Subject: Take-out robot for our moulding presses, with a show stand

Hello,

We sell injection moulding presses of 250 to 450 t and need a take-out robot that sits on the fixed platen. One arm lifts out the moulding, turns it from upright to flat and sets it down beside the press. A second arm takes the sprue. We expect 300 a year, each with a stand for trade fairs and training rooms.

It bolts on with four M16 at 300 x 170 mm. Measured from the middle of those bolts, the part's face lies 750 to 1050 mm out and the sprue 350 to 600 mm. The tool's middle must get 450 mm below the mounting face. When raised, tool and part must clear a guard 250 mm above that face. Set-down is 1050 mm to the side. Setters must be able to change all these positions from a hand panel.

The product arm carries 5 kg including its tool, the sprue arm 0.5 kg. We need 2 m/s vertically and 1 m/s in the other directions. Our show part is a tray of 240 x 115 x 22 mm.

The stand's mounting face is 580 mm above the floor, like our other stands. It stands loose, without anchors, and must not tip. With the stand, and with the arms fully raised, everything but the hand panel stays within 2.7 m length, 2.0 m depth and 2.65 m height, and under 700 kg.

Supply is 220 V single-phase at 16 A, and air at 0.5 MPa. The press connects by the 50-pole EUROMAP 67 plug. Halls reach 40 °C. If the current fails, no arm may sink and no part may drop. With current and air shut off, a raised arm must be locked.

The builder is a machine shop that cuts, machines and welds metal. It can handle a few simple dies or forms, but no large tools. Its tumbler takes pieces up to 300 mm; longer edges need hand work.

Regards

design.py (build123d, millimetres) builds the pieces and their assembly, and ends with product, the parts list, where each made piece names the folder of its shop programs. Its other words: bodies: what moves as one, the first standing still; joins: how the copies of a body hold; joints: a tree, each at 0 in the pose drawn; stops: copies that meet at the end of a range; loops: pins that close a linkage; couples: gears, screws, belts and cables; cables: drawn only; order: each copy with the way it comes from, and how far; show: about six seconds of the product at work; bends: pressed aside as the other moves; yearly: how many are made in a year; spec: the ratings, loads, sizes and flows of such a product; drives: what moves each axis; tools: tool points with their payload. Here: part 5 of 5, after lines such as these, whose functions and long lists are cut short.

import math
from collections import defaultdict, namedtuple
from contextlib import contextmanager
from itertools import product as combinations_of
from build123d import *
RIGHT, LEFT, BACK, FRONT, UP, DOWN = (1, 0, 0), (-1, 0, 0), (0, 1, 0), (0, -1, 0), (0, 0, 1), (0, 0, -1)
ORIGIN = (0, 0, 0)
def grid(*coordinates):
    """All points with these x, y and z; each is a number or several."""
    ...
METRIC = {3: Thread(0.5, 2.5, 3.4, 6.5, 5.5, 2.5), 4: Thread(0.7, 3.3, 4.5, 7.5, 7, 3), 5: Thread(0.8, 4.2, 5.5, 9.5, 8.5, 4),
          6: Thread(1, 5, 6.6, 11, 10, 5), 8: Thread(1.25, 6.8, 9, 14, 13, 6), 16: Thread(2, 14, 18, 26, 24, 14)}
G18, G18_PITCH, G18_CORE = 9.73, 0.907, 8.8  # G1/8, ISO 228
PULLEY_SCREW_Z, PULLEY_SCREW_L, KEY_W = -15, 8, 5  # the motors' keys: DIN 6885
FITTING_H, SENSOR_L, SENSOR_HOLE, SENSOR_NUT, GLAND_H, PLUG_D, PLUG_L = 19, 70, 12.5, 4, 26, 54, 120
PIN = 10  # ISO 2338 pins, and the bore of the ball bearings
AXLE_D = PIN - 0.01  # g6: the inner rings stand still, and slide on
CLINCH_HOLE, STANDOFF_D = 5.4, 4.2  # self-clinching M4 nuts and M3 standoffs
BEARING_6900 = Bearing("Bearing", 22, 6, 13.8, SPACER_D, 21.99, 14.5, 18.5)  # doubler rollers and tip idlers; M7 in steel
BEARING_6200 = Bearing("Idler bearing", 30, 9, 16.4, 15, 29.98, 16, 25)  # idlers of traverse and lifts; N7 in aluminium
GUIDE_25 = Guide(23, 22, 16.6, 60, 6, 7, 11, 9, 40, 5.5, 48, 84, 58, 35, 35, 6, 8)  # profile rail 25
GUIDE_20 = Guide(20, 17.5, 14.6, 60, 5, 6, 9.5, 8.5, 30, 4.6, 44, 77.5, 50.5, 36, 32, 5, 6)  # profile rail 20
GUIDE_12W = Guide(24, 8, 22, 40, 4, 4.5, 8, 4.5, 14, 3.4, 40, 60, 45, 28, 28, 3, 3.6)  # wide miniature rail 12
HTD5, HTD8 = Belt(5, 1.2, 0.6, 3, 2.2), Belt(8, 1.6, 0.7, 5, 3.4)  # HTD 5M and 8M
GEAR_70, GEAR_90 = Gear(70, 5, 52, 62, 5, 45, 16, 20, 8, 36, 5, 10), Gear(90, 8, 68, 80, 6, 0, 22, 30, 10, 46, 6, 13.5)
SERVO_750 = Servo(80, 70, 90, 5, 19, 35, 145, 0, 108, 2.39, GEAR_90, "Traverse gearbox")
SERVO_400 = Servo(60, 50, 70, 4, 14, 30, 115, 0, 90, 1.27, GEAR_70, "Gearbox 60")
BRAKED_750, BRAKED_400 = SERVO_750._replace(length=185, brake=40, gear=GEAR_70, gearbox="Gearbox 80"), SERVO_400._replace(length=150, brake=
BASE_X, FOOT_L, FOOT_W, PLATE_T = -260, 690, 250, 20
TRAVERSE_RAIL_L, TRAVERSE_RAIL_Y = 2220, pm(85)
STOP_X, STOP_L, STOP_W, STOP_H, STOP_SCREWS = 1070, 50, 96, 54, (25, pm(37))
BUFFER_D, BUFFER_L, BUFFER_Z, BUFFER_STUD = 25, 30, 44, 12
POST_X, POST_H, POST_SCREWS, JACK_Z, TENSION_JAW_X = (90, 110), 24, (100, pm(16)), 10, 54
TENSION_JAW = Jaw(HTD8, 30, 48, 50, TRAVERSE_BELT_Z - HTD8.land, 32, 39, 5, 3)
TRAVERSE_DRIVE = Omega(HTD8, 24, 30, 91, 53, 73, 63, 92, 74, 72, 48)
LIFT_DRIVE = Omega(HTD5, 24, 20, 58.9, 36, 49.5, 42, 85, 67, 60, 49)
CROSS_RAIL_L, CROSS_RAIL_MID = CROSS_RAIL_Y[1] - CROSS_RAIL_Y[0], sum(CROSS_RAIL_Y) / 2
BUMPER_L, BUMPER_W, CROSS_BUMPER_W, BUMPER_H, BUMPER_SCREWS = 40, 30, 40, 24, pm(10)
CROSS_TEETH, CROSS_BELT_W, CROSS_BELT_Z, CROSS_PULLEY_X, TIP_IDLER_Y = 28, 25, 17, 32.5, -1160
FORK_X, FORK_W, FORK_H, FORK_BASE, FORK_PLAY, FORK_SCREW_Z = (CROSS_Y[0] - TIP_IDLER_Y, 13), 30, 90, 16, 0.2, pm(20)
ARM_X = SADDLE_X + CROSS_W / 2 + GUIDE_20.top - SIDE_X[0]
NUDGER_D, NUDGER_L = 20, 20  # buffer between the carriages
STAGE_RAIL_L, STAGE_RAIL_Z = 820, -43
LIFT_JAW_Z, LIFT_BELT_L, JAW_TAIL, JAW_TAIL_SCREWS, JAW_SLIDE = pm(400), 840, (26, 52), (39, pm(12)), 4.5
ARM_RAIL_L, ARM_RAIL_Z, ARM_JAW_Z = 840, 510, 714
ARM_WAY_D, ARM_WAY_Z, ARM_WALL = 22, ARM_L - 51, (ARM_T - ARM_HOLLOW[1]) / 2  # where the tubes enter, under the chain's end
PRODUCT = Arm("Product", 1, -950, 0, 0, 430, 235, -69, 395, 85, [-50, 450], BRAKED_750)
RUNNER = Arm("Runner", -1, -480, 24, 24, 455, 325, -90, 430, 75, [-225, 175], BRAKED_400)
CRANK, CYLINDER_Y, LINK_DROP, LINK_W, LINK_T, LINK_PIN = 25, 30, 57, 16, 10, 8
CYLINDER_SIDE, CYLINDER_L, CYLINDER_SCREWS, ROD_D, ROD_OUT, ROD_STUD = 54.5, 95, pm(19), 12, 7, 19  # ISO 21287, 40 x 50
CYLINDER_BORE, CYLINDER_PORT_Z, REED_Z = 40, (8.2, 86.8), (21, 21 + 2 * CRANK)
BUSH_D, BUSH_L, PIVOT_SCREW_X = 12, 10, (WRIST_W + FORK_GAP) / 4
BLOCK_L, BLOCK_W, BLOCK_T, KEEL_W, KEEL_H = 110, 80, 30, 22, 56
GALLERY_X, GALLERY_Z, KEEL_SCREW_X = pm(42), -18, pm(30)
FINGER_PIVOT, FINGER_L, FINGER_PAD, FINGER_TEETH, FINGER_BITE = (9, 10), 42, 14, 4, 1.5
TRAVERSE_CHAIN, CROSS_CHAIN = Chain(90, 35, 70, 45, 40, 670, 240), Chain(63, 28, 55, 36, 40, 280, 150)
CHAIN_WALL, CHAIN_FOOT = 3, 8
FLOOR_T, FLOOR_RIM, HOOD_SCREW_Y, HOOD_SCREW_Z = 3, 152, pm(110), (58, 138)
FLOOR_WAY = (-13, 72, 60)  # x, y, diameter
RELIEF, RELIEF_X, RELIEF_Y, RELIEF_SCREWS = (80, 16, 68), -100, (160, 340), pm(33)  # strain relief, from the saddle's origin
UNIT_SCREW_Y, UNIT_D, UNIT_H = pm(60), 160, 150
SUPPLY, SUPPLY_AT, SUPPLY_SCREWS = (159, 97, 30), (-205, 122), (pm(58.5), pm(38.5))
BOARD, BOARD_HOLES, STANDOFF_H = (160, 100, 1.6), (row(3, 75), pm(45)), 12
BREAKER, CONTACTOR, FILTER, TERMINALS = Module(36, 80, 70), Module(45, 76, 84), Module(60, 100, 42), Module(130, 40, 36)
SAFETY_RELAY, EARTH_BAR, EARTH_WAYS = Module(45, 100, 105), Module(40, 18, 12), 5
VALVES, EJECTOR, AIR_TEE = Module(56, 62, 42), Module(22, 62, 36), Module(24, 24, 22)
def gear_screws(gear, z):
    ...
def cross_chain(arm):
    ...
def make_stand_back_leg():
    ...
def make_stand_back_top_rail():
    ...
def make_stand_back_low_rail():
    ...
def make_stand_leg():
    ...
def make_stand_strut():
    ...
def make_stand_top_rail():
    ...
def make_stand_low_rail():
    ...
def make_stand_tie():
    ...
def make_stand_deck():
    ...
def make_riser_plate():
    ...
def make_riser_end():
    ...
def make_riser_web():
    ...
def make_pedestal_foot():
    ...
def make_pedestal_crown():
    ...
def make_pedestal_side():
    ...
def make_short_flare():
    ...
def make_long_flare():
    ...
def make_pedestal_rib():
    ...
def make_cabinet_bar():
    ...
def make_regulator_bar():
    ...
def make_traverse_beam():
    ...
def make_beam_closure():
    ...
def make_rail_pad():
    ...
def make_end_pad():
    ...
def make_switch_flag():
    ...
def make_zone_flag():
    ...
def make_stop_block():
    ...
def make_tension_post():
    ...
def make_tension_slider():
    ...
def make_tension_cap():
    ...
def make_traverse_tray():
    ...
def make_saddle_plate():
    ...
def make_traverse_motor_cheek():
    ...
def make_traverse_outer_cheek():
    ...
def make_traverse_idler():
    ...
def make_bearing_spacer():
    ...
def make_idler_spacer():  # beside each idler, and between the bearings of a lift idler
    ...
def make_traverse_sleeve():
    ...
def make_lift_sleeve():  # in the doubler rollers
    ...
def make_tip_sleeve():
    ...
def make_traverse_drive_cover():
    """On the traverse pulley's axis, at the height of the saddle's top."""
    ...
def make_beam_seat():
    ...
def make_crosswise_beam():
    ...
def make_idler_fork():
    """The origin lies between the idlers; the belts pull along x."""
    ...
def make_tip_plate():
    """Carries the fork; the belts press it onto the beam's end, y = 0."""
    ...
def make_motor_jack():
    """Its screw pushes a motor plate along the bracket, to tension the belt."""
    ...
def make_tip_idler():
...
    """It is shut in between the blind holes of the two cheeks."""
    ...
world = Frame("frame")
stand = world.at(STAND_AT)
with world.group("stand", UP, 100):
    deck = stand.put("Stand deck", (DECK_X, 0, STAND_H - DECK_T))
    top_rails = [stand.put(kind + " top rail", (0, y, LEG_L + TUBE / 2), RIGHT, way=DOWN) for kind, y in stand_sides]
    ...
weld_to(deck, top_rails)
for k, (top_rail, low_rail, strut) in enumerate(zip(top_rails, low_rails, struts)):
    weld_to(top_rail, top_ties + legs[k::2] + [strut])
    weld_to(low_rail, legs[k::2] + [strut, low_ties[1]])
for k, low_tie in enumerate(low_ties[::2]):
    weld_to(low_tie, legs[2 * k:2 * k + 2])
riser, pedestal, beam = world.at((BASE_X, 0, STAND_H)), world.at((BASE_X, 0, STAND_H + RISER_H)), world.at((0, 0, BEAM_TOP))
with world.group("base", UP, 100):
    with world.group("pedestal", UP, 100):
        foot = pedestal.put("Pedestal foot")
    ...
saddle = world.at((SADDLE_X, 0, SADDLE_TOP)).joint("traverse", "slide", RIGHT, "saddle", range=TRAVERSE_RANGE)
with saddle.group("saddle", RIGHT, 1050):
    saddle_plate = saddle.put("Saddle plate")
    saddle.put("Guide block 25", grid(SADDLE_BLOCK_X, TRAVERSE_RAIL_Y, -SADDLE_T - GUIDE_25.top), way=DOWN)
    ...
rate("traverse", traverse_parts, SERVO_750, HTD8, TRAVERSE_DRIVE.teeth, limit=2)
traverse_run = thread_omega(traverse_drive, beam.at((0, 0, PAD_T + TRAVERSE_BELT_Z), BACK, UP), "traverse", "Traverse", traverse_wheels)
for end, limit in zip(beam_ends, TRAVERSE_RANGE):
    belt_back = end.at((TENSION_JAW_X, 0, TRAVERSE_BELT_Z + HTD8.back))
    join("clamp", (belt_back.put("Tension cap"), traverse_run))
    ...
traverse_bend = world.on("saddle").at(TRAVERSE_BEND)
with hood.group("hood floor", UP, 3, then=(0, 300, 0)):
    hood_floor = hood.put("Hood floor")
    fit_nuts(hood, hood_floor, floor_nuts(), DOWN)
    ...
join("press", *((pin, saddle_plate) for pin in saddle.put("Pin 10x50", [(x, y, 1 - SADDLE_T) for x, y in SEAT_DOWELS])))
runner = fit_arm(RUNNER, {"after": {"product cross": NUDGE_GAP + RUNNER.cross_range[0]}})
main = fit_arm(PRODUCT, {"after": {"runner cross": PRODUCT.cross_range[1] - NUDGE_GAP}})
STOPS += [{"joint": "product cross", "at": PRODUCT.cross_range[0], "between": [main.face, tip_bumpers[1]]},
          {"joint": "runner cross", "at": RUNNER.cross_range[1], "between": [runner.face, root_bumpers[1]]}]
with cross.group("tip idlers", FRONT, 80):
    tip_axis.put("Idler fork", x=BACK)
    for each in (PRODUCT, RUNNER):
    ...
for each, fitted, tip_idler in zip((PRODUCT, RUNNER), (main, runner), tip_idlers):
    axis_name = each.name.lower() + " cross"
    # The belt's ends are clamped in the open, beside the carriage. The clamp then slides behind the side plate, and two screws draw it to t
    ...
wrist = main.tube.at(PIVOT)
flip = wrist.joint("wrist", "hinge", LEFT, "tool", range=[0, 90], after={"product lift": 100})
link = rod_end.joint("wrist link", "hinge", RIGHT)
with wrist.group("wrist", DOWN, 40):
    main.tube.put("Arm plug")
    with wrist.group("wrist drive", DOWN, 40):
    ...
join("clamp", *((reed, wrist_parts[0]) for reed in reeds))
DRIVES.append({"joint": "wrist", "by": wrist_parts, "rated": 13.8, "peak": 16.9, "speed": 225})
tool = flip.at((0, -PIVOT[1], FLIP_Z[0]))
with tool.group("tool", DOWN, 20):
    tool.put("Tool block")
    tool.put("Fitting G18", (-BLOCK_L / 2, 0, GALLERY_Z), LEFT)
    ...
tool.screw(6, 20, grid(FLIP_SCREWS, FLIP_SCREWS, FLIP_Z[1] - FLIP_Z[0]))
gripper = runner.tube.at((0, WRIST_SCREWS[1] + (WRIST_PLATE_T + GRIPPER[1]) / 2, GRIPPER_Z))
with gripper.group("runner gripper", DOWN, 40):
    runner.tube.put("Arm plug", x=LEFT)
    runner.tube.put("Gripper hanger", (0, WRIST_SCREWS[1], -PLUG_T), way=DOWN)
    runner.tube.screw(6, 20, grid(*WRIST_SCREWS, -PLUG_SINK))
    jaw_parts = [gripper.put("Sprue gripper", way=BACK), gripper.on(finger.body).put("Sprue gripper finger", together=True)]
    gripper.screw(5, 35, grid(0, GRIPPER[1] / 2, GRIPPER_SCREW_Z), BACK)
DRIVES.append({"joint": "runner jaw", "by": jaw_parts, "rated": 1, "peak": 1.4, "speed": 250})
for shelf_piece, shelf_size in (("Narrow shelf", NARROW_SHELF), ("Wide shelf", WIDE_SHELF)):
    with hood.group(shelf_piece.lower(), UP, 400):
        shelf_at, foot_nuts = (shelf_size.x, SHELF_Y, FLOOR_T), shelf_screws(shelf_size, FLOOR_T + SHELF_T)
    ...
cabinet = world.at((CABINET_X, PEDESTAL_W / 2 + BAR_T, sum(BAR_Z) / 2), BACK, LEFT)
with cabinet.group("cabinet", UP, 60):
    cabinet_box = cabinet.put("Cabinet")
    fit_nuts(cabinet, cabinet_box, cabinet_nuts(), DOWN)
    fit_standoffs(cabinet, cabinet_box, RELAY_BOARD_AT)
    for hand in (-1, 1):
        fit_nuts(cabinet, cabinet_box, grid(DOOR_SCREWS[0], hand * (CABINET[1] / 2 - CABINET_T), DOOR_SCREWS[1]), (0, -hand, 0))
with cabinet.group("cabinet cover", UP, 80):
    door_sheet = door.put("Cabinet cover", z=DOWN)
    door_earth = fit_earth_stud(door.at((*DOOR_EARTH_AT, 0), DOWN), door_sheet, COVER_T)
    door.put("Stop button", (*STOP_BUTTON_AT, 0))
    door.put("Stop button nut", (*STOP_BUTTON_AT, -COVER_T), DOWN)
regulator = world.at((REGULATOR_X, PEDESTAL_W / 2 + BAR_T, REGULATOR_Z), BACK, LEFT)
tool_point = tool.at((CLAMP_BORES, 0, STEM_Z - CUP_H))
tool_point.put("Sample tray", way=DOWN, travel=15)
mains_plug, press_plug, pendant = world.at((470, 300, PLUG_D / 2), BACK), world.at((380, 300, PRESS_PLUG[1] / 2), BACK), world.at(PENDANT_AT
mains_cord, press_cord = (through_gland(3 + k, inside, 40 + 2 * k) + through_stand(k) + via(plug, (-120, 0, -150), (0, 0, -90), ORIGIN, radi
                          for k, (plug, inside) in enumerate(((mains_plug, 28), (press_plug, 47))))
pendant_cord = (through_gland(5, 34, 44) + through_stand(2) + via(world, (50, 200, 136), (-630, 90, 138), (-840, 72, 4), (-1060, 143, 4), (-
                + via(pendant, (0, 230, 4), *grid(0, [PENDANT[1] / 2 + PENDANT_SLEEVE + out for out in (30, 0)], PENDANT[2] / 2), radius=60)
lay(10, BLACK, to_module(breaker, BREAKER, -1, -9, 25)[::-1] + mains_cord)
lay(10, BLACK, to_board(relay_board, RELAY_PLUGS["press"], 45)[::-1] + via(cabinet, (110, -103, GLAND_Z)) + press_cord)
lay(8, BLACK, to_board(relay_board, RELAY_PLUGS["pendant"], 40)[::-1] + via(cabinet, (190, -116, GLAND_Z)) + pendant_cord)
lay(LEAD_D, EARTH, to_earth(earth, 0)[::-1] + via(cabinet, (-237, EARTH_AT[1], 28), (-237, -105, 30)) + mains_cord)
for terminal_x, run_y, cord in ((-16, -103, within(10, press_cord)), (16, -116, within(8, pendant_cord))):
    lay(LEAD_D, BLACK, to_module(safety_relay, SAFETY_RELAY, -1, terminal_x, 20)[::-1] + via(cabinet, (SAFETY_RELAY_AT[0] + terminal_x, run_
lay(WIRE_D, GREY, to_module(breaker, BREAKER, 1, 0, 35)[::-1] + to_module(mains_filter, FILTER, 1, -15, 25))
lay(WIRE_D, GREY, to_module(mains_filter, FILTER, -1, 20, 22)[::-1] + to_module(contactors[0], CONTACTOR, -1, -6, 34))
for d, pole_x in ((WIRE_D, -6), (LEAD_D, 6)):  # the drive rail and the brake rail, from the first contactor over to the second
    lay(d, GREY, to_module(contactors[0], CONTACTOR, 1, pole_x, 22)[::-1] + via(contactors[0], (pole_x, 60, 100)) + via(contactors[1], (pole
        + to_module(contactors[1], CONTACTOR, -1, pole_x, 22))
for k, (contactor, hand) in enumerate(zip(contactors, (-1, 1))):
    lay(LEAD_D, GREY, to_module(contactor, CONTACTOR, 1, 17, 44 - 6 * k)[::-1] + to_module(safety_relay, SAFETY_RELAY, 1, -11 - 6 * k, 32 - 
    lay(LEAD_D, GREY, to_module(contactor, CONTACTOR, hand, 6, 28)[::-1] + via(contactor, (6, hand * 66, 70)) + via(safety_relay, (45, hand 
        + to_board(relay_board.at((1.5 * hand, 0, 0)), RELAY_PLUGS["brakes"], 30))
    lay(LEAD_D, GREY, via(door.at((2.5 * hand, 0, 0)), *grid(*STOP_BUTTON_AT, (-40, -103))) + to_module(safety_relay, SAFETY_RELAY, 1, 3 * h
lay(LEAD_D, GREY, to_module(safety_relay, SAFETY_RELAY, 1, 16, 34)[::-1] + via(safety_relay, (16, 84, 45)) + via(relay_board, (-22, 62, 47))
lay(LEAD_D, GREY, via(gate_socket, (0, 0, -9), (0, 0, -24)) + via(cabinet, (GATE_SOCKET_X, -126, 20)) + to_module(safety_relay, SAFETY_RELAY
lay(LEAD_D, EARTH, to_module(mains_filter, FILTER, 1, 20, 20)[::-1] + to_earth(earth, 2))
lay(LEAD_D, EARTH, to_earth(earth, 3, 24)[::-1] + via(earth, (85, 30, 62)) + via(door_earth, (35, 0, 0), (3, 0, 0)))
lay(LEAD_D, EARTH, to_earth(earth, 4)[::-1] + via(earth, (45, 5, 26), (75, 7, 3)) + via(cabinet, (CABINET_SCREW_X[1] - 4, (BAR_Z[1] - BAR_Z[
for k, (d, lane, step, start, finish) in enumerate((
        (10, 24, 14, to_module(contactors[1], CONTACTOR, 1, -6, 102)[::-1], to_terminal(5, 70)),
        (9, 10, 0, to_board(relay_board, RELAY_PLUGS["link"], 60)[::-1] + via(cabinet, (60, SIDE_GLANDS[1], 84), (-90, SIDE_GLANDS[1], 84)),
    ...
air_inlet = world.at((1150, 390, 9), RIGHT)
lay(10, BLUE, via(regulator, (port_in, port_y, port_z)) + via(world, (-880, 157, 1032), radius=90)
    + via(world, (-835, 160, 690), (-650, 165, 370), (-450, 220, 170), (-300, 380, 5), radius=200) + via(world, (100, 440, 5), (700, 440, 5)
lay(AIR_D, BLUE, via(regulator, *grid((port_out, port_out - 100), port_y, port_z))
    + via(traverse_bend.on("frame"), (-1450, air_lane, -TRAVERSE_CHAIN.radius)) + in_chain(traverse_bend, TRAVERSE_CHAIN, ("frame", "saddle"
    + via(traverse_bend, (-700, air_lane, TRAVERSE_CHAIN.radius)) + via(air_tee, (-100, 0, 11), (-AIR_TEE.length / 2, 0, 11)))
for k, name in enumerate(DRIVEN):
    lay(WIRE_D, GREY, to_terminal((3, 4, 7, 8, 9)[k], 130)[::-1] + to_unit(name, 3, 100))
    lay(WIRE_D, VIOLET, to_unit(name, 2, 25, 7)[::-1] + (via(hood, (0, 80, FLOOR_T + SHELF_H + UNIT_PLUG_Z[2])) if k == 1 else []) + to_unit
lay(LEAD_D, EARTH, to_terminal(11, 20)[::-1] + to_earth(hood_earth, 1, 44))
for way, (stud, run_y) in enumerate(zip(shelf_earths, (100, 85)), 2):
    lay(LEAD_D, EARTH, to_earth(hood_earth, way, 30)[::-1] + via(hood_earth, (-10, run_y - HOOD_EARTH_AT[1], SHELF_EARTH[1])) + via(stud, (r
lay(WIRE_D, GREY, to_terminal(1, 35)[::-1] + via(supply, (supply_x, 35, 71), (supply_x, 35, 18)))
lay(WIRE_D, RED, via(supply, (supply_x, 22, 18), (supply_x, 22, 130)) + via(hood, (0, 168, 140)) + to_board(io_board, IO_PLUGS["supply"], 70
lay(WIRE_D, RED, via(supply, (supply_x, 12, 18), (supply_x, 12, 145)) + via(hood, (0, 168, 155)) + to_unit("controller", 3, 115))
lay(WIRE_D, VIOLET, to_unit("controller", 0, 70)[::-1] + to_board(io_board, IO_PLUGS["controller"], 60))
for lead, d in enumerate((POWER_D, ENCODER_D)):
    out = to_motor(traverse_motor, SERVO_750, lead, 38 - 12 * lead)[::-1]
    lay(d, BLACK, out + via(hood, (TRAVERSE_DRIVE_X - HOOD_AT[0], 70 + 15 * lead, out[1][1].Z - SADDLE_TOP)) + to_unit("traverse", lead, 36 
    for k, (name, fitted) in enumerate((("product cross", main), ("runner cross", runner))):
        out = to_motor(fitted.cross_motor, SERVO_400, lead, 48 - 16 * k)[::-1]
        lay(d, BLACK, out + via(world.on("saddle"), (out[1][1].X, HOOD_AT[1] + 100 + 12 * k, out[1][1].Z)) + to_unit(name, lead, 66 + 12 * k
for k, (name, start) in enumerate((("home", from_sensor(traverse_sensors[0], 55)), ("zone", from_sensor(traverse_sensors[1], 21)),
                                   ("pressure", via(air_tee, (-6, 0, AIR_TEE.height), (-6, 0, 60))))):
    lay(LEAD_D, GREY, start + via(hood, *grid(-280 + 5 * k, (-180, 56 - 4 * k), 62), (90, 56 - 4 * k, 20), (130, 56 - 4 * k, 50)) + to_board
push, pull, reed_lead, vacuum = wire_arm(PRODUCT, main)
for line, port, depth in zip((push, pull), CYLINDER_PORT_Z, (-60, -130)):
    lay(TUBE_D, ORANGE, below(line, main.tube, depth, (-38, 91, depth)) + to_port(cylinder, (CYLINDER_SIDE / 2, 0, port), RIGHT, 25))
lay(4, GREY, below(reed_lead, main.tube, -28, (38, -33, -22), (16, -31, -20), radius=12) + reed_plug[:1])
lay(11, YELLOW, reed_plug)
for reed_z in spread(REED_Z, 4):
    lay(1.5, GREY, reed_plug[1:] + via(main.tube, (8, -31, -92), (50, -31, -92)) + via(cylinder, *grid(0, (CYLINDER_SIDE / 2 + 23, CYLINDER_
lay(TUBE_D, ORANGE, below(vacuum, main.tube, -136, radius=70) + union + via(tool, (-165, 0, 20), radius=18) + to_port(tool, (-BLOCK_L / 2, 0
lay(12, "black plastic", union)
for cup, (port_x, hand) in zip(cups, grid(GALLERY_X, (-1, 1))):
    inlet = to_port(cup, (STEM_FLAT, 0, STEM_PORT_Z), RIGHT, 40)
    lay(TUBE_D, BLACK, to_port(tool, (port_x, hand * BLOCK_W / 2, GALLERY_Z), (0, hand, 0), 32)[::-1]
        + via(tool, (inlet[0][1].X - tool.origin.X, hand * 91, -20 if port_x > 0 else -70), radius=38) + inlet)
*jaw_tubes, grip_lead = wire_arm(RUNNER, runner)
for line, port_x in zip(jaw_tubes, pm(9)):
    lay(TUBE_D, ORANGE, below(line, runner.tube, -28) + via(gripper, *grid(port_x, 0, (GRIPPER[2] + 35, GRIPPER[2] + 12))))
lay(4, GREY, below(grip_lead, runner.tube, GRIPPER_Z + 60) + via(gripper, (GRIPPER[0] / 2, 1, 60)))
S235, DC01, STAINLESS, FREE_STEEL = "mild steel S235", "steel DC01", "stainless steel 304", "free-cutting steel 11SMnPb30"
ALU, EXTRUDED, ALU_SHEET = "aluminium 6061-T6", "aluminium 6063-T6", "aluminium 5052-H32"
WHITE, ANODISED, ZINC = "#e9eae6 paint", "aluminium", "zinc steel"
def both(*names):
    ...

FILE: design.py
# Cut edges are broken 0.2 to 0.5 before coating: in the program or the tumbler, and by hand where neither reaches
# (long bent sheet, the ends of sections, and the weldments as their seams are dressed). The breaks are not drawn
MADE = [
    (S235, WHITE, ["Stand deck", "Stand top rail", "Stand low rail", "Stand tie", "Stand leg", "Stand strut", "Stand back leg", "Stand back top rail",
                   "Stand back low rail", "Riser plate", "Riser end", "Riser web", "Pedestal foot",
                   "Pedestal crown", "Pedestal side", "Pedestal rib", "Short flare", "Long flare", "Cabinet bar", "Regulator bar", "Traverse beam", "Beam closure",
                   "Rail pad", "End pad", "Switch flag", "Zone flag"]),
    (DC01, WHITE, ["Traverse drive cover", "Tip cap", "Stage end cover", "Narrow shelf", "Shelf leg", "Wide shelf", "Cabinet", "Cabinet cover", *both("drive cover")]),
    (STAINLESS, "stainless steel", both("guard")),
    (S235, ZINC, ["Tension cap", "Lift belt plate", "Lift belt cap", "Doubler cap", "Anchor cap", "Axle plate", "Stop dog", "Approach tongue",
                  "Lift striker", "Lift jack", "Lock ratchet", "Crosswise belt lug"]),
    ("structural steel S355", ZINC, ["Roller axle"]),
    (FREE_STEEL, ZINC, ["Tip idler", "Doubler roller", "Bearing spacer", "Idler spacer", "Traverse sleeve", "Lift sleeve", "Tip sleeve"]),
    (ALU, ANODISED, ["Stop block", "Tension post", "Tension slider", "Saddle plate", "Traverse motor cheek", "Traverse outer cheek", "Beam seat", "Idler fork",
                     "Drive bracket", "Motor plate", "Crosswise belt plate", "Crosswise belt block", "Lift motor cheek", "Lift outer cheek",
                     "Doubler anchor", "Doubler plate", "Chain mast", "Chain horn", "Arm plug", "Wrist body", "Rod clevis", "Flip plate", "Tool block", "Cross clamp",
                     "Cup stem", "Gripper hanger", "Traverse idler", "Lift idler", "Tip plate", "Motor jack", *both("side plate", "face plate")]),
    ("aluminium 7075-T6", ANODISED, ["Long tool rod", "Short tool rod"]),
    (EXTRUDED, ANODISED, ["Crosswise beam", *both("first stage", "second stage")]),
    (ALU_SHEET, WHITE, ["Hood floor", "Traverse tray", "Crosswise tray", "Chain bridge"]),
    ("phosphor bronze", "bronze", ["Wrist link"]),
    ("ABS V0", "#f0f0ec plastic", ["Hood"]),
    ("FR4", "green plastic", ["IO board", "Relay board"]),
    (ALU, ANODISED, ["Cheek pillar"]),
]


def threads(points, way, d, depth, pitch=None, male=False):
    return [{"male": male, "d": d, "pitch": pitch or METRIC[d].pitch, "from": listed(p), "to": listed(Vector(p) + Vector(way) * depth)} for p in points]


def bought(name, material, finish, grams, *thread_lists, **more):
    return {"bought": name, "material": material, "finish": finish, "grams": grams, **({"threads": sum(thread_lists, [])} if thread_lists else {}), **more}


def guide_block(name, guide, grams):
    return bought(name, "bearing steel", "#2f3a36 paint", grams, threads(block_holes(guide), DOWN, guide.thread, guide.deep))


def corded_belt(size, finish, grams, cords="steel"):
    return bought(f"timing belt round-tooth {size}, {cords} cords", "rubber", finish + " rubber", grams, flexible=True)


def ground_axle(length):
    return bought(f"ground shaft {PIN} g6, {length} long, chamfered", "steel", "ground steel", round(0.61 * length))


def energy_chain(piece, chain, hand, grams):
    name = f"energy chain {chain.height} x {chain.width}, R{chain.radius}, with end brackets and their strain relief combs"
    return {part: bought(name, "PA6", "black plastic", mass, threads(chain_holes(chain, end), (0, 0, -end), 4, CHAIN_FOOT))
            for part, end, mass in ((piece, hand, grams), (piece + " bracket", -hand, 20))}


def toothed_pulley(size, grams, gear=GEAR_70):
    return bought(f"timing pulley HTD {size}, bore {gear.shaft}, keyway", "aluminium", "aluminium", grams,
                  threads([(gear.key_top + PULLEY_SCREW_L, 0, PULLEY_SCREW_Z)], LEFT, 4, 7.5))


TRAVERSE_BELT, LIFT_BELT = "8 mm, 30 wide, open, 2530 long", "5 mm, 20 wide, open, 960 long"
WRIST_CYLINDER = "pneumatic cylinder ISO 21287, 40 bore, 50 stroke, end cushioning, magnetic piston, male rod M10 x 1.25"
LOCK_CYLINDER = "air lock cylinder 20 x 10, spring-extended hardened bolt, with reed switch"
HAND_PENDANT = "hand-held teach pendant 7 inch, 24 V 8 W, with two-channel emergency stop switch, three-position enabling switch, mode key and hanging strap"
SPRUE_GRIPPER = "pneumatic sprue gripper, cylinder 20 bore, barbed fingers, with grip switch"
BOUGHT = {
    "Traverse rail": bought("profile rail 25, 2220 long", "bearing steel", "ground steel", 7100),
    "Crosswise rail": bought("profile rail 20, 895 long", "bearing steel", "ground steel", 1980),
    "First stage rail": bought("profile rail 20, 820 long", "bearing steel", "ground steel", 1810),
    "Second stage rail": bought("profile rail wide miniature 12, 840 long", "bearing steel", "ground steel", 1250),
    "Guide block 25": guide_block("ball carriage for profile rail 25, standard, 26.5 kN", GUIDE_25, 510),
    "Guide block 20": guide_block("ball carriage for profile rail 20, standard, greased from the side, 17.8 kN", GUIDE_20, 300),
    "Guide block 12 wide": guide_block("ball carriage for profile rail wide miniature 12, long, 5.1 kN", GUIDE_12W, 103),
    "Rail bumper": bought("urethane bumper block 40 x 30 x 24 with steel screw sleeves", "rubber", "#ded9b8 rubber", 36),
    "Crosswise bumper": bought("urethane bumper block 40 x 40 x 24 with steel screw sleeves", "rubber", "#ded9b8 rubber", 48),
    "Traverse buffer": bought("urethane buffer 25 x 30, stud M6", "rubber", "#dfd27a rubber", 24, threads([ORIGIN], DOWN, 6, BUFFER_STUD, male=True)),
    "Carriage buffer": bought("urethane buffer 20 x 20, stud M6", "rubber", "#dfd27a rubber", 13, threads([ORIGIN], DOWN, 6, BUFFER_STUD, male=True)),
    "Traverse belt run": corded_belt(TRAVERSE_BELT, "#dcdccf", 410, "glass"),
    "Traverse belt bight": corded_belt(TRAVERSE_BELT, "#dcdccf", 50, "glass"),
    "Lift belt run": corded_belt(LIFT_BELT, "#b49c72", 80),
    "Lift belt bight": corded_belt(LIFT_BELT, "#b49c72", 12),
    # The ends of the next three meet in their clamps; they are drawn endless
    "Product crosswise belt": corded_belt("5 mm, 25 wide, open, 2930 long", "#38383a", 320),
    "Runner crosswise belt": corded_belt("5 mm, 25 wide, open, 3110 long", "#38383a", 340),
    "Doubler belt": corded_belt("8 mm, 20 wide, open, 1768 long", "#e4e4dc", 240, "fine-stranded steel"),
    "Traverse pulley": toothed_pulley("8M, 24 teeth, 30 mm belt", 240, GEAR_90),
    "Lift pulley": toothed_pulley("5M, 24 teeth, 20 mm belt", 75),
    "Crosswise pulley": toothed_pulley("5M, 28 teeth, 25 mm belt", 115),
    **energy_chain("Traverse chain", TRAVERSE_CHAIN, 1, 800),
    **energy_chain("Product crosswise chain", cross_chain(PRODUCT), 1, 330),
    **energy_chain("Runner crosswise chain", cross_chain(RUNNER), 1, 270),
    **energy_chain("Product arm chain", arm_chain(PRODUCT), -1, 300),
    **energy_chain("Runner arm chain", arm_chain(RUNNER), -1, 300),
    "Traverse axle": ground_axle(axle_length(TRAVERSE_DRIVE)),
    "Lift axle": ground_axle(axle_length(LIFT_DRIVE)),
    "Tip axle": ground_axle(FORK_H),
    "Bearing outer ring": {"bought": "BEARING 6900"},
    "Bearing inner ring": {"bought": "BEARING 6900"},
    "Idler bearing outer ring": {"bought": "BEARING 6200"},
    "Idler bearing inner ring": {"bought": "BEARING 6200"},
    "Wrist bush": bought("wrapped composite bush 10 x 12 x 10", "steel", "bronze", 2.5),
    "Wrist cylinder": bought(WRIST_CYLINDER, "aluminium", "aluminium", 470, threads(grid(CYLINDER_SCREWS, CYLINDER_SCREWS, 0), UP, 6, 12),
                             threads(grid(CYLINDER_SIDE / 2, 0, CYLINDER_PORT_Z), LEFT, G18, 7.5, G18_PITCH)),
    "Wrist piston": bought(WRIST_CYLINDER, "stainless steel", "stainless steel", 110, threads([(0, 0, CYLINDER_L + ROD_OUT)], UP, 10, ROD_STUD, 1.25, True)),
    "Reed switch": bought("reed switch 24 V with clamp for a cylinder's T-groove", "PA6", "black plastic", 6),
    "Lock cylinder": bought(LOCK_CYLINDER, "aluminium", "aluminium", 70),
    "Lock bolt": bought(LOCK_CYLINDER, "stainless steel", "stainless steel", 30),

    "Sprue gripper": bought(SPRUE_GRIPPER, "aluminium", "aluminium", 210),
    "Sprue gripper finger": bought(SPRUE_GRIPPER, "steel", "steel", 35),
    "Fitting G18": bought("push-in pneumatic fitting G1/8 with sealing ring, 6 mm tube, straight, 10 bar", "brass", "nickel", 12, threads([ORIGIN], DOWN, G18, 6, G18_PITCH, True)),
    "Fitting M5": bought("push-in pneumatic fitting M5 with sealing ring, 6 mm tube, straight, 10 bar", "brass", "black plastic", 8, threads([ORIGIN], DOWN, 5, 4, male=True)),
    "Suction cup": bought("bellows suction cup 30 mm, 1.5 folds, silicone, G1/8 male, 24 N", "silicone", "#e2e0d6 rubber", 14, threads([ORIGIN], UP, G18, 7.5, G18_PITCH, True)),
    "Sample tray": bought("moulded sample tray 240 x 115", "ABS", "#c4161f plastic", 105, prop=True),
    "Air regulator": bought("air filter and regulator G1/4 with shut-off valve, gauge and bracket, 10 bar", "aluminium", "grey paint", 420),
    "Air distributor": bought("air distributor block, three 8 mm push-in ports, with pressure switch", "aluminium", "aluminium", 45),
    "Valve terminal": bought("valve terminal 24 V: a 5/2 valve with two solenoids and throttles, a 3/2 valve with spring return, air tap, eight sensor inputs", "aluminium", "#b9bcb4 paint", 330),
    "Vacuum ejector": bought("vacuum ejector with latching two-coil 24 V valve and vacuum switch", "aluminium", "#b9bcb4 paint", 110),
    "Proximity switch": bought("inductive proximity switch M12 x 1, 24 V, 4 mm, NO and NC outputs", "brass", "nickel", 30, threads([(0, 0, 1)], UP, 12, SENSOR_L - 7, 1, True)),
    "Switch nut": bought("thin nut M12 x 1, 17 across flats", "brass", "nickel", 4, threads([ORIGIN], UP, 12, SENSOR_NUT, 1)),
    "Servo drive 750 W": bought("AC servo drive 220 V 750 W, 4.2 A, 12.6 A peak, with braking resistor, dynamic brake and brake contact", "aluminium", "#34363a plastic", 1300, threads(grid(0, UNIT_SCREW_Y, 0), UP, 4, 10)),
    "Servo drive 400 W": bought("AC servo drive 220 V 400 W, 2.8 A, 8.4 A peak, with braking resistor, dynamic brake and brake contact", "aluminium", "#34363a plastic", 900, threads(grid(0, UNIT_SCREW_Y, 0), UP, 4, 10)),
    "Motion controller": bought("five-axis motion controller 24 V 12 W", "ABS V0", "#dcdcd6 plastic", 600, threads(grid(0, UNIT_SCREW_Y, 0), UP, 4, 10)),
    "Power supply": bought("enclosed power supply 24 V 150 W, 6.5 A, 159 x 97 x 30", "aluminium", "aluminium", 480, threads(grid(*SUPPLY_SCREWS, 0), UP, 3, 4)),
    "Terminal block": bought("terminal block, finger-safe, 12 ways with earth, 32 A", "PA6 V0", "grey plastic", 160),
    "Circuit breaker": bought("circuit breaker, two poles, 230 V 16 A, with clips for panel mounting", "PA6 V0", "#dcdcd6 plastic", 220),
    "Mains filter": bought("mains filter 250 V 20 A with earth stud", "steel", "zinc steel", 450),
    "Contactor": bought("safety contactor 230 V 25 A, three poles and mirror contact, coil 24 V with suppressor", "PA6 V0", "grey plastic", 480),
    "Safety relay": bought("safety relay 24 V 4 W, PL e, six two-channel inputs, instant and delayed contacts, feedback loop", "PA6 V0", "yellow plastic", 350),
    "Earth bar": bought("earth terminal bar, five ways, with serrated lugs", "brass", "brass", 55),
    "Gate socket": bought("panel socket M12, five poles, 24 V, thread M20 x 1.5, for the fence's gate", "brass", "nickel", 25, threads([ORIGIN], DOWN, 20, 9, 1.5, True)),
    "Stop button": bought("emergency stop switch for a 22 mm hole, one-piece body, mushroom head, two NC contacts 24 V 2 A", "PA6", "red plastic", 60, threads([ORIGIN], DOWN, 22, 10, 1, True)),
    "Stop button nut": bought("ring nut M22 x 1", "PA6", "black plastic", 3, threads([ORIGIN], UP, 22, 6, 1)),
    "Pendant": bought(HAND_PENDANT, "ABS", "dark grey plastic", 1100),
    "Pendant stop button": bought(HAND_PENDANT, "PA6", "red plastic", 15),
    "Cable gland": bought("cable gland M20 x 1.5, cable 7 to 13 mm, nylon, IP68", "PA6", "black plastic", 11, threads([ORIGIN], DOWN, 20, 9, 1.5, True)),
    "Gland nut": bought("lock nut M20 x 1.5, nylon", "PA6", "black plastic", 2, threads([ORIGIN], UP, 20, 6, 1.5)),
    "Mains plug": bought("industrial mains plug 230 V 16 A with earth, with cord grip", "PA6", "dark grey plastic", 130),
    "Press plug": bought("rectangular plug EUROMAP 67, 50 poles, 24 V, with cord grip", "aluminium", "grey paint", 380),
    "Grommet": bought("rubber grommet for a 60 mm hole in 3 mm sheet", "rubber NBR", "black rubber", 14),
    "Arm grommet": bought("rubber grommet for a 22 mm hole in a 6 mm wall", "rubber NBR", "black rubber", 3),
    "Strain relief": bought("split strain relief block for eight cables", "PA6", "black plastic", 85, threads(grid(RELIEF_SCREWS, 0, 0), UP, 4, 11)),
    "Air coupling": bought("quick coupling plug DN 7.2 for 10 mm hose", "brass", "nickel", 30),
    "Standoff": {"bought": "STANDOFF M3x12"},
    "Clinch nut": {"bought": "CLINCH M4"},
    "Earth stud": {"bought": "STUD M4x12"},
    "Earth nut": {"bought": "ISO4032 M4"},
    "Lock nut": {"bought": "ISO4035 M8"},
    "Jack nut": {"bought": "ISO4035 M6"},
}
for motor_piece, size, watts, case_grams, rotor_grams in (("Traverse servo", SERVO_750, 750, 2100, 700), ("Crosswise servo", SERVO_400, 400, 1050, 350),
                                                          ("Product lift servo", BRAKED_750, 750, 2900, 800), ("Runner lift servo", BRAKED_400, 400, 1500, 400)):
    sold_as = f"AC servo motor 220 V {watts} W, 3000 rpm, 17-bit encoder" + f", 24 V spring brake {3.2 if watts == 750 else 1.5} N m with varistor" * bool(size.brake)
    BOUGHT[motor_piece + " case"] = bought(sold_as, "aluminium", "#1d2029 paint", case_grams)
    BOUGHT[motor_piece + " rotor"] = bought(sold_as, "steel", "steel", rotor_grams)
for size, case_grams, output_grams in ((SERVO_750, 2400, 600), (BRAKED_750, 1350, 400), (SERVO_400, 1000, 400)):
    sold_as = f"planetary gearbox size {size.gear.d}, {size.gear.ratio}:1, clamping hub for a {size.frame} mm servo"
    if size is BRAKED_750:
        sold_as += ", belt version with reinforced output bearings for 2800 N radial"
    BOUGHT[size.gearbox + " case"] = bought(sold_as, "steel", "steel", case_grams, threads(gear_screws(size.gear, 0), UP, size.gear.screw, 10),
                                            threads(servo_screws(size, size.box_l), DOWN, size.screw, 10))
    BOUGHT[size.gearbox + " output"] = bought(sold_as, "steel", "steel", output_grams)
    BOUGHT[size.gearbox + " input"] = bought(sold_as, "steel", "steel", 300, threads([Vector(hub_screw(size)) - (0, 6, 0)], FRONT, 5, 12))
for kind_name, standard in (("Cap screw", "ISO4762"), ("Button screw", "ISO7380"), ("Hexagon bolt", "ISO4017"), ("Set screw", "ISO4026"), ("Pin", "ISO2338")):
    BOUGHT.update({name: {"bought": name.replace(kind_name, standard)} for name in PLACES if name.startswith(kind_name + " ")})


def copies(piece, part):
    return [place * part for place in PLACES[piece]]


if __name__ == "__main__":
    assembly = Compound(children=[
        *copies("Stand deck", make_stand_deck()),  # Stand deck
        *copies("Stand top rail", make_stand_top_rail()),  # Stand top rail
        *copies("Stand back top rail", make_stand_back_top_rail()),  # Stand back top rail
        *copies("Stand tie", make_stand_tie()),  # Stand tie
        *copies("Stand leg", make_stand_leg()),  # Stand leg
        *copies("Stand back leg", make_stand_back_leg()),  # Stand back leg
        *copies("Stand strut", make_stand_strut()),  # Stand strut
        *copies("Stand low rail", make_stand_low_rail()),  # Stand low rail
        *copies("Stand back low rail", make_stand_back_low_rail()),  # Stand back low rail
        *copies("Pedestal foot", make_pedestal_foot()),  # Pedestal foot
        *copies("Pedestal rib", make_pedestal_rib()),  # Pedestal rib
        *copies("Pedestal crown", make_pedestal_crown()),  # Pedestal crown
        *copies("Short flare", make_short_flare()),  # Short flare
        *copies("Long flare", make_long_flare()),  # Long flare
        *copies("Pedestal side", make_pedestal_side()),  # Pedestal side
        *copies("Cabinet bar", make_cabinet_bar()),  # Cabinet bar
        *copies("Regulator bar", make_regulator_bar()),  # Regulator bar
        *copies("Traverse beam", make_traverse_beam()),  # Traverse beam
        *copies("Beam closure", make_beam_closure()),  # Beam closure
        *copies("Rail pad", make_rail_pad()),  # Rail pad
        *copies("End pad", make_end_pad()),  # End pad
        *copies("Switch flag", make_switch_flag()),  # Switch flag
        *copies("Zone flag", make_zone_flag()),  # Zone flag
        *copies("Riser plate", make_riser_plate()),  # Riser plate
        *copies("Riser web", make_riser_web()),  # Riser web
        *copies("Riser end", make_riser_end()),  # Riser end
        *copies("Traverse rail", make_rail(GUIDE_25, TRAVERSE_RAIL_L)),  # Traverse rail
        *copies("Saddle plate", make_saddle_plate()),  # Saddle plate
        *copies("Guide block 25", make_guide_block(GUIDE_25)),  # Guide block 25
        *copies("Traverse motor cheek", make_traverse_motor_cheek()),  # Traverse motor cheek
        *copies("Traverse gearbox case", make_gearbox_case(SERVO_750)),  # Traverse gearbox case
        *copies("Traverse gearbox output", make_gearbox_output(GEAR_90)),  # Traverse gearbox output
        *copies("Traverse gearbox input", make_gearbox_input(SERVO_750)),  # Traverse gearbox input
        *copies("Gearbox 80 case", make_gearbox_case(BRAKED_750)),  # Gearbox 80 case
        *copies("Gearbox 80 output", make_gearbox_output(GEAR_70)),  # Gearbox 80 output
        *copies("Gearbox 80 input", make_gearbox_input(BRAKED_750)),  # Gearbox 80 input
        *copies("Traverse pulley", make_pulley(*TRAVERSE_DRIVE[:3], GEAR_90)),  # Traverse pulley
        *copies("Traverse servo case", make_servo_case(SERVO_750)),  # Traverse servo case
        *copies("Traverse servo rotor", make_servo_rotor(SERVO_750)),  # Traverse servo rotor
        *copies("Bearing spacer", make_bearing_spacer()),  # Bearing spacer
        *copies("Idler spacer", make_idler_spacer()),  # Idler spacer
        *copies("Traverse sleeve", make_traverse_sleeve()),  # Traverse sleeve
        *copies("Lift sleeve", make_lift_sleeve()),  # Lift sleeve
        *copies("Tip sleeve", make_tip_sleeve()),  # Tip sleeve
        *copies("Traverse axle", make_dowel(AXLE_D, axle_length(TRAVERSE_DRIVE))),  # Traverse axle
        *copies("Lift axle", make_dowel(AXLE_D, axle_length(LIFT_DRIVE))),  # Lift axle
        *copies("Tip axle", make_dowel(AXLE_D, FORK_H)),  # Tip axle
        *copies("Traverse idler", make_traverse_idler()),  # Traverse idler
        *copies("Bearing outer ring", make_outer_ring(BEARING_6900)),  # Bearing outer ring
        *copies("Bearing inner ring", make_inner_ring(BEARING_6900)),  # Bearing inner ring
        *copies("Idler bearing outer ring", make_outer_ring(BEARING_6200)),  # Idler bearing outer ring
        *copies("Idler bearing inner ring", make_inner_ring(BEARING_6200)),  # Idler bearing inner ring
        *copies("Traverse outer cheek", make_traverse_outer_cheek()),  # Traverse outer cheek
        *copies("Proximity switch", make_proximity_switch()),  # Proximity switch
        *copies("Switch nut", make_nut(12, 17, SENSOR_NUT)),  # Switch nut
        *copies("Tension post", make_tension_post()),  # Tension post
        *copies("Tension slider", make_tension_slider()),  # Tension slider
        *copies("Lock nut", make_nut(8, 13, 4)),  # Lock nut
        *copies("Traverse belt run", make_belt_run(TRAVERSE_DRIVE, 2 * (STOP_X + TENSION_JAW_X) + TENSION_JAW.length)),  # Traverse belt run
        *copies("Traverse belt bight", make_belt_bight(TRAVERSE_DRIVE)),  # Traverse belt bight
        *copies("Tension cap", make_tension_cap()),  # Tension cap
        *copies("Stop block", make_stop_block()),  # Stop block
        *copies("Traverse buffer", make_stud_buffer(BUFFER_D, BUFFER_L)),  # Traverse buffer
        *copies("Traverse drive cover", make_traverse_drive_cover()),  # Traverse drive cover
        *copies("Air distributor", make_module(AIR_TEE, 1)),  # Air distributor
        *copies("Traverse tray", make_traverse_tray()),  # Traverse tray
        *copies("Traverse chain", make_energy_chain(TRAVERSE_CHAIN, 1)),  # Traverse chain
        *copies("Traverse chain bracket", make_chain_bracket(TRAVERSE_CHAIN, -1)),  # Traverse chain bracket
        *copies("Hood floor", make_hood_floor()),  # Hood floor
        *copies("Clinch nut", make_clinch_nut()),  # Clinch nut
        *copies("Standoff", make_ring(3, STANDOFF_D, STANDOFF_H)),  # Standoff
        *copies("Strain relief", make_strain_relief()),  # Strain relief
        *copies("Crosswise beam", make_crosswise_beam()),  # Crosswise beam
        *copies("Beam seat", make_beam_seat()),  # Beam seat
        *copies("Crosswise rail", make_rail(GUIDE_20, CROSS_RAIL_L)),  # Crosswise rail
        *copies("Rail bumper", make_rail_bumper(BUMPER_W)),  # Rail bumper
        *copies("Crosswise bumper", make_rail_bumper(CROSS_BUMPER_W)),  # Crosswise bumper
        *copies("Crosswise tray", make_crosswise_tray()),  # Crosswise tray
        *copies("Drive bracket", make_drive_bracket()),  # Drive bracket
        *copies("Motor plate", make_motor_plate()),  # Motor plate
        *copies("Motor jack", make_motor_jack()),  # Motor jack
        *copies("Jack nut", make_nut(6, 10, 3.2)),  # Jack nut
        *copies("Gearbox 60 case", make_gearbox_case(SERVO_400)),  # Gearbox 60 case
        *copies("Gearbox 60 output", make_gearbox_output(GEAR_70)),  # Gearbox 60 output
        *copies("Gearbox 60 input", make_gearbox_input(SERVO_400)),  # Gearbox 60 input
        *copies("Crosswise pulley", make_pulley(HTD5, CROSS_TEETH, CROSS_BELT_W)),  # Crosswise pulley
        *copies("Crosswise servo case", make_servo_case(SERVO_400)),  # Crosswise servo case
        *copies("Crosswise servo rotor", make_servo_rotor(SERVO_400)),  # Crosswise servo rotor
        *copies("Runner side plate", make_runner_side_plate()),  # Runner side plate
        *copies("Guide block 20", make_guide_block(GUIDE_20)),  # Guide block 20
        *copies("Crosswise belt block", make_crosswise_belt_block()),  # Crosswise belt block
        *copies("Crosswise belt plate", make_crosswise_belt_plate()),  # Crosswise belt plate
        *copies("Crosswise belt lug", make_crosswise_belt_lug()),  # Crosswise belt lug
        *copies("Lift striker", make_lift_striker()),  # Lift striker
        *copies("Lock cylinder", make_lock_cylinder()),  # Lock cylinder
        *copies("Lock bolt", make_lock_bolt()),  # Lock bolt
        *copies("Lock ratchet", make_lock_ratchet()),  # Lock ratchet
        *copies("Chain bridge", make_chain_bridge()),  # Chain bridge
        *copies("Chain mast", make_chain_mast()),  # Chain mast
        *copies("Approach tongue", make_approach_tongue()),  # Approach tongue
        *copies("Runner first stage", make_runner_first_stage()),  # Runner first stage
        *copies("First stage rail", make_rail(GUIDE_20, STAGE_RAIL_L)),  # First stage rail
        *copies("Guide block 12 wide", make_guide_block(GUIDE_12W)),  # Guide block 12 wide
        *copies("Runner second stage", make_runner_second_stage()),  # Runner second stage
        *copies("Second stage rail", make_rail(GUIDE_12W, ARM_RAIL_L)),  # Second stage rail
        *copies("Doubler plate", make_doubler_plate()),  # Doubler plate
        *copies("Doubler cap", make_doubler_cap()),  # Doubler cap
        *copies("Doubler roller", make_doubler_roller()),  # Doubler roller
        *copies("Axle plate", make_axle_plate()),  # Axle plate
        *copies("Roller axle", make_roller_axle()),  # Roller axle
        *copies("Doubler belt", make_doubler_belt()),  # Doubler belt
        *copies("Stop dog", make_stop_dog()),  # Stop dog
        *copies("Anchor cap", make_anchor_cap()),  # Anchor cap
        *copies("Doubler anchor", make_doubler_anchor()),  # Doubler anchor
        *copies("Runner face plate", make_runner_face_plate()),  # Runner face plate
        *copies("Lift motor cheek", make_lift_motor_cheek()),  # Lift motor cheek
        *copies("Cheek pillar", make_cheek_pillar()),  # Cheek pillar
        *copies("Lift pulley", make_pulley(*LIFT_DRIVE[:3])),  # Lift pulley
        *copies("Runner lift servo case", make_servo_case(BRAKED_400)),  # Runner lift servo case
        *copies("Runner lift servo rotor", make_servo_rotor(BRAKED_400)),  # Runner lift servo rotor
        *copies("Lift idler", make_lift_idler()),  # Lift idler
        *copies("Lift outer cheek", make_lift_outer_cheek()),  # Lift outer cheek
        *copies("Lift belt plate", make_lift_belt_plate()),  # Lift belt plate
        *copies("Lift jack", make_lift_jack()),  # Lift jack
        *copies("Lift belt run", make_belt_run(LIFT_DRIVE, LIFT_BELT_L)),  # Lift belt run
        *copies("Lift belt bight", make_belt_bight(LIFT_DRIVE)),  # Lift belt bight
        *copies("Lift belt cap", make_lift_belt_cap()),  # Lift belt cap
        *copies("Chain horn", make_chain_horn()),  # Chain horn
        *copies("Runner arm chain", make_energy_chain(arm_chain(RUNNER), -1)),  # Runner arm chain
        *copies("Runner arm chain bracket", make_chain_bracket(arm_chain(RUNNER), 1)),  # Runner arm chain bracket
        *copies("Runner crosswise chain", make_energy_chain(cross_chain(RUNNER), 1)),  # Runner crosswise chain
        *copies("Runner crosswise chain bracket", make_chain_bracket(cross_chain(RUNNER), -1)),  # Runner crosswise chain bracket
        *copies("Valve terminal", make_module(VALVES, 4)),  # Valve terminal
        *copies("Runner guard", make_runner_guard()),  # Runner guard
        *copies("Carriage buffer", make_stud_buffer(NUDGER_D, NUDGER_L)),  # Carriage buffer
        *copies("Runner drive cover", make_runner_drive_cover()),  # Runner drive cover
        *copies("Product side plate", make_product_side_plate()),  # Product side plate
        *copies("Product first stage", make_product_first_stage()),  # Product first stage
        *copies("Product second stage", make_product_second_stage()),  # Product second stage
        *copies("Product face plate", make_product_face_plate()),  # Product face plate
        *copies("Product lift servo case", make_servo_case(BRAKED_750)),  # Product lift servo case
        *copies("Product lift servo rotor", make_servo_rotor(BRAKED_750)),  # Product lift servo rotor
        *copies("Product arm chain", make_energy_chain(arm_chain(PRODUCT), -1)),  # Product arm chain
        *copies("Product arm chain bracket", make_chain_bracket(arm_chain(PRODUCT), 1)),  # Product arm chain bracket
        *copies("Product crosswise chain", make_energy_chain(cross_chain(PRODUCT), 1)),  # Product crosswise chain
        *copies("Product crosswise chain bracket", make_chain_bracket(cross_chain(PRODUCT), -1)),  # Product crosswise chain bracket
        *copies("Product guard", make_product_guard()),  # Product guard
        *copies("Product drive cover", make_product_drive_cover()),  # Product drive cover
        *copies("Vacuum ejector", make_module(EJECTOR, 1)),  # Vacuum ejector
        *copies("Stage end cover", make_stage_end_cover()),  # Stage end cover
        *copies("Idler fork", make_idler_fork()),  # Idler fork
        *copies("Tip plate", make_tip_plate()),  # Tip plate
        *copies("Tip idler", make_tip_idler()),  # Tip idler
        *copies("Product crosswise belt", make_crosswise_belt(PRODUCT)),  # Product crosswise belt
        *copies("Runner crosswise belt", make_crosswise_belt(RUNNER)),  # Runner crosswise belt
        *copies("Tip cap", make_tip_cap()),  # Tip cap
        *copies("Arm plug", make_arm_plug()),  # Arm plug
        *copies("Wrist cylinder", make_wrist_cylinder()),  # Wrist cylinder
        *copies("Wrist piston", make_wrist_piston()),  # Wrist piston
        *copies("Fitting G18", make_push_in_fitting(G18, 6, 13, 4.5)),  # Fitting G18
        *copies("Reed switch", make_reed_switch()),  # Reed switch
        *copies("Rod clevis", make_rod_clevis()),  # Rod clevis
        *copies("Wrist link", make_wrist_link()),  # Wrist link
        *copies("Flip plate", make_flip_plate()),  # Flip plate
        *copies("Wrist bush", make_ring(PIN + 0.04, BUSH_D, BUSH_L)),  # Wrist bush
        *copies("Wrist body", make_wrist_body()),  # Wrist body
        *copies("Tool block", make_tool_block()),  # Tool block
        *copies("Fitting M5", make_push_in_fitting(5, 4, 12, 2.5)),  # Fitting M5
        *copies("Long tool rod", make_long_tool_rod()),  # Long tool rod
        *copies("Cross clamp", make_cross_clamp()),  # Cross clamp
        *copies("Short tool rod", make_short_tool_rod()),  # Short tool rod
        *copies("Cup stem", make_cup_stem()),  # Cup stem
        *copies("Suction cup", make_suction_cup()),  # Suction cup
        *copies("Gripper hanger", make_gripper_hanger()),  # Gripper hanger
        *copies("Sprue gripper", make_gripper_body()),  # Sprue gripper
        *copies("Sprue gripper finger", make_gripper_finger()),  # Sprue gripper finger
        *copies("Grommet", make_grommet(FLOOR_WAY[2], FLOOR_T, 8)),  # Grommet
        *copies("Arm grommet", make_grommet(ARM_WAY_D, ARM_WALL, 3)),  # Arm grommet
        *copies("Narrow shelf", make_narrow_shelf()),  # Narrow shelf
        *copies("Shelf leg", make_shelf_leg()),  # Shelf leg
        *copies("Earth stud", make_dowel(4, 12)),  # Earth stud
        *copies("Earth nut", make_nut(4, 7, 3.2)),  # Earth nut
        *copies("Servo drive 400 W", make_shelf_unit(42, 5)),  # Servo drive 400 W
        *copies("Servo drive 750 W", make_shelf_unit(55, 7)),  # Servo drive 750 W
        *copies("Wide shelf", make_wide_shelf()),  # Wide shelf
        *copies("Motion controller", make_shelf_unit(46, 1)),  # Motion controller
        *copies("Power supply", make_power_supply()),  # Power supply
        *copies("Terminal block", make_module(TERMINALS, 12)),  # Terminal block
        *copies("IO board", make_io_board()),  # IO board
        *copies("Hood", make_hood()),  # Hood
        *copies("Cabinet", make_cabinet()),  # Cabinet
        *copies("Cable gland", make_cable_gland()),  # Cable gland
        *copies("Gland nut", make_nut(20, 26, 6)),  # Gland nut
        *copies("Circuit breaker", make_module(BREAKER, 2)),  # Circuit breaker
        *copies("Mains filter", make_module(FILTER, 1)),  # Mains filter
        *copies("Contactor", make_module(CONTACTOR, 4)),  # Contactor
        *copies("Safety relay", make_module(SAFETY_RELAY, 2)),  # Safety relay
        *copies("Earth bar", make_module(EARTH_BAR, EARTH_WAYS)),  # Earth bar
        *copies("Gate socket", make_gate_socket()),  # Gate socket
        *copies("Relay board", make_relay_board()),  # Relay board
        *copies("Cabinet cover", make_cabinet_cover()),  # Cabinet cover
        *copies("Stop button", make_stop_button()),  # Stop button
        *copies("Stop button nut", make_nut(22, 28, 6)),  # Stop button nut
        *copies("Pendant", make_pendant()),  # Pendant
        *copies("Pendant stop button", make_pendant_stop()),  # Pendant stop button
        *copies("Air regulator", make_air_regulator()),  # Air regulator
        *copies("Sample tray", make_sample()),  # Sample tray
        *copies("Mains plug", make_cable_plug(3, 5, 10)),  # Mains plug
        *copies("Press plug", make_press_plug()),  # Press plug
        *copies("Air coupling", make_air_coupling()),  # Air coupling
        *copies("Button screw M4x8", make_button_screw(4, 8)),  # Button screw M4x8
        *copies("Button screw M4x12", make_button_screw(4, 12)),  # Button screw M4x12
        *copies("Button screw M4x20", make_button_screw(4, 20)),  # Button screw M4x20
        *copies("Button screw M5x12", make_button_screw(5, 12)),  # Button screw M5x12
        *copies("Button screw M5x16", make_button_screw(5, 16)),  # Button screw M5x16
        *copies("Button screw M5x25", make_button_screw(5, 25)),  # Button screw M5x25
        *copies("Button screw M6x10", make_button_screw(6, 10)),  # Button screw M6x10
        *copies("Button screw M6x12", make_button_screw(6, 12)),  # Button screw M6x12
        *copies("Cap screw M3x5", make_cap_screw(3, 5)),  # Cap screw M3x5
        *copies("Cap screw M3x8", make_cap_screw(3, 8)),  # Cap screw M3x8
        *copies("Cap screw M3x45", make_cap_screw(3, 45)),  # Cap screw M3x45
        *copies("Cap screw M4x8", make_cap_screw(4, 8)),  # Cap screw M4x8
        *copies("Cap screw M4x10", make_cap_screw(4, 10)),  # Cap screw M4x10
        *copies("Cap screw M4x14", make_cap_screw(4, 14)),  # Cap screw M4x14
        *copies("Cap screw M4x16", make_cap_screw(4, 16)),  # Cap screw M4x16
        *copies("Cap screw M4x18", make_cap_screw(4, 18)),  # Cap screw M4x18
        *copies("Cap screw M4x20", make_cap_screw(4, 20)),  # Cap screw M4x20
        *copies("Cap screw M4x30", make_cap_screw(4, 30)),  # Cap screw M4x30
        *copies("Cap screw M5x12", make_cap_screw(5, 12)),  # Cap screw M5x12
        *copies("Cap screw M5x16", make_cap_screw(5, 16)),  # Cap screw M5x16
        *copies("Cap screw M5x18", make_cap_screw(5, 18)),  # Cap screw M5x18
        *copies("Cap screw M5x20", make_cap_screw(5, 20)),  # Cap screw M5x20
        *copies("Cap screw M5x25", make_cap_screw(5, 25)),  # Cap screw M5x25
        *copies("Cap screw M5x35", make_cap_screw(5, 35)),  # Cap screw M5x35
        *copies("Cap screw M6x16", make_cap_screw(6, 16)),  # Cap screw M6x16
        *copies("Cap screw M6x20", make_cap_screw(6, 20)),  # Cap screw M6x20
        *copies("Cap screw M6x25", make_cap_screw(6, 25)),  # Cap screw M6x25
        *copies("Cap screw M6x35", make_cap_screw(6, 35)),  # Cap screw M6x35
        *copies("Cap screw M8x30", make_cap_screw(8, 30)),  # Cap screw M8x30
        *copies("Cap screw M8x35", make_cap_screw(8, 35)),  # Cap screw M8x35
        *copies("Cap screw M8x40", make_cap_screw(8, 40)),  # Cap screw M8x40
        *copies("Cap screw M8x50", make_cap_screw(8, 50)),  # Cap screw M8x50
        *copies("Cap screw M16x40", make_cap_screw(16, 40)),  # Cap screw M16x40
        *copies("Hexagon bolt M6x35", make_hex_bolt(6, 35)),  # Hexagon bolt M6x35
        *copies("Hexagon bolt M8x50", make_hex_bolt(8, 50)),  # Hexagon bolt M8x50
        *copies("Hexagon bolt M16x45", make_hex_bolt(16, 45)),  # Hexagon bolt M16x45
        *copies("Pin 8x22", make_dowel(8, 22)),  # Pin 8x22
        *copies("Pin 8x28", make_dowel(8, 28)),  # Pin 8x28
        *copies("Pin 10x50", make_dowel(10, 50)),  # Pin 10x50
        *copies("Set screw M4x8", make_set_screw(4, 8)),  # Set screw M4x8
        *copies("Set screw M6x8", make_set_screw(6, 8)),  # Set screw M6x8
    ])

OVER_MOULD = BASE_X - ARM_X

product = {
    "name": "Five-servo take-out robot for injection moulding, with two telescopic arms",
    "yearly": 300,
    "pieces": {**{name: {"folder": name.lower().replace(" ", "_"), "material": material, "finish": finish} for material, finish, names in MADE for name in names}, **BOUGHT},
    "bodies": dict(BODIES),
    "joins": JOINS,
    "joints": JOINTS,
    "stops": STOPS,
    "loops": [{"between": [link.body, flip.body], "at": listed(wrist.point((0, CRANK, CRANK))), "axis": RIGHT}],
    "couples": COUPLES,
    "bends": BENDS,
    # On the loose display stand the drives are held to their rated force; the peak is for the robot bolted to a platen.
    "drives": DRIVES,
    # The 5 kg are the arm's rating with its tool, though they stand at the cups; these four cups (96 N) suit parts of 1.6 kg
    "tools": [{"on": "Tool block-1", "at": listed(tool_point.origin), "payload_kg": 5},
              {"on": jaw_parts[0], "at": listed(gripper.point((0, 0, -FINGER_L))), "payload_kg": 0.5}],
    "cables": CABLES,
    "order": ORDER,
    # On the stand only one carriage moves at a time, and neither they nor the traverse exceed 0.9 m/s
    "show": [
        {"move": {"product lift": 426, "runner lift": 427}, "seconds": 0.9},
        {"move": {"runner cross": 100}, "seconds": 0.5},
        {"move": {"traverse": OVER_MOULD, "wrist": 90, "product cross": 220, "runner jaw": 25}, "seconds": 2.2},
        {"move": {"product lift": 110, "runner lift": 40}, "seconds": 0.7},
        {"move": {"product cross": 130}, "seconds": 0.4},
        {"move": {"runner cross": 160, "runner jaw": 0}, "seconds": 0.4},
        {"move": {"runner cross": 100}, "seconds": 0.4},
        {"move": {"product cross": 220}, "seconds": 0.4},
        {"move": {"product lift": 426, "runner lift": 427}, "seconds": 0.7},
        {"move": {"traverse": 0, "wrist": 0, "product cross": 0}, "seconds": 2.2},
        {"move": {"runner cross": 0}, "seconds": 0.5},
        {"move": {"product lift": 0, "runner lift": 0, "runner jaw": 25}, "seconds": 0.9},
    ],
    "spec": {"grams": 610000, "volts": 220, "watts": 1700,
             # The tool block's gallery carries 0.8 bar of vacuum, from the ejector to the cups
             "flows": [{"of": "air", "bar": 0.8, "in": listed(tool.point((-BLOCK_L / 2 - 8, 0, GALLERY_Z))),
                        "out": listed(tool.point((GALLERY_X[1], BLOCK_W / 2 + 8, GALLERY_Z))), "bore": 2}]},
}
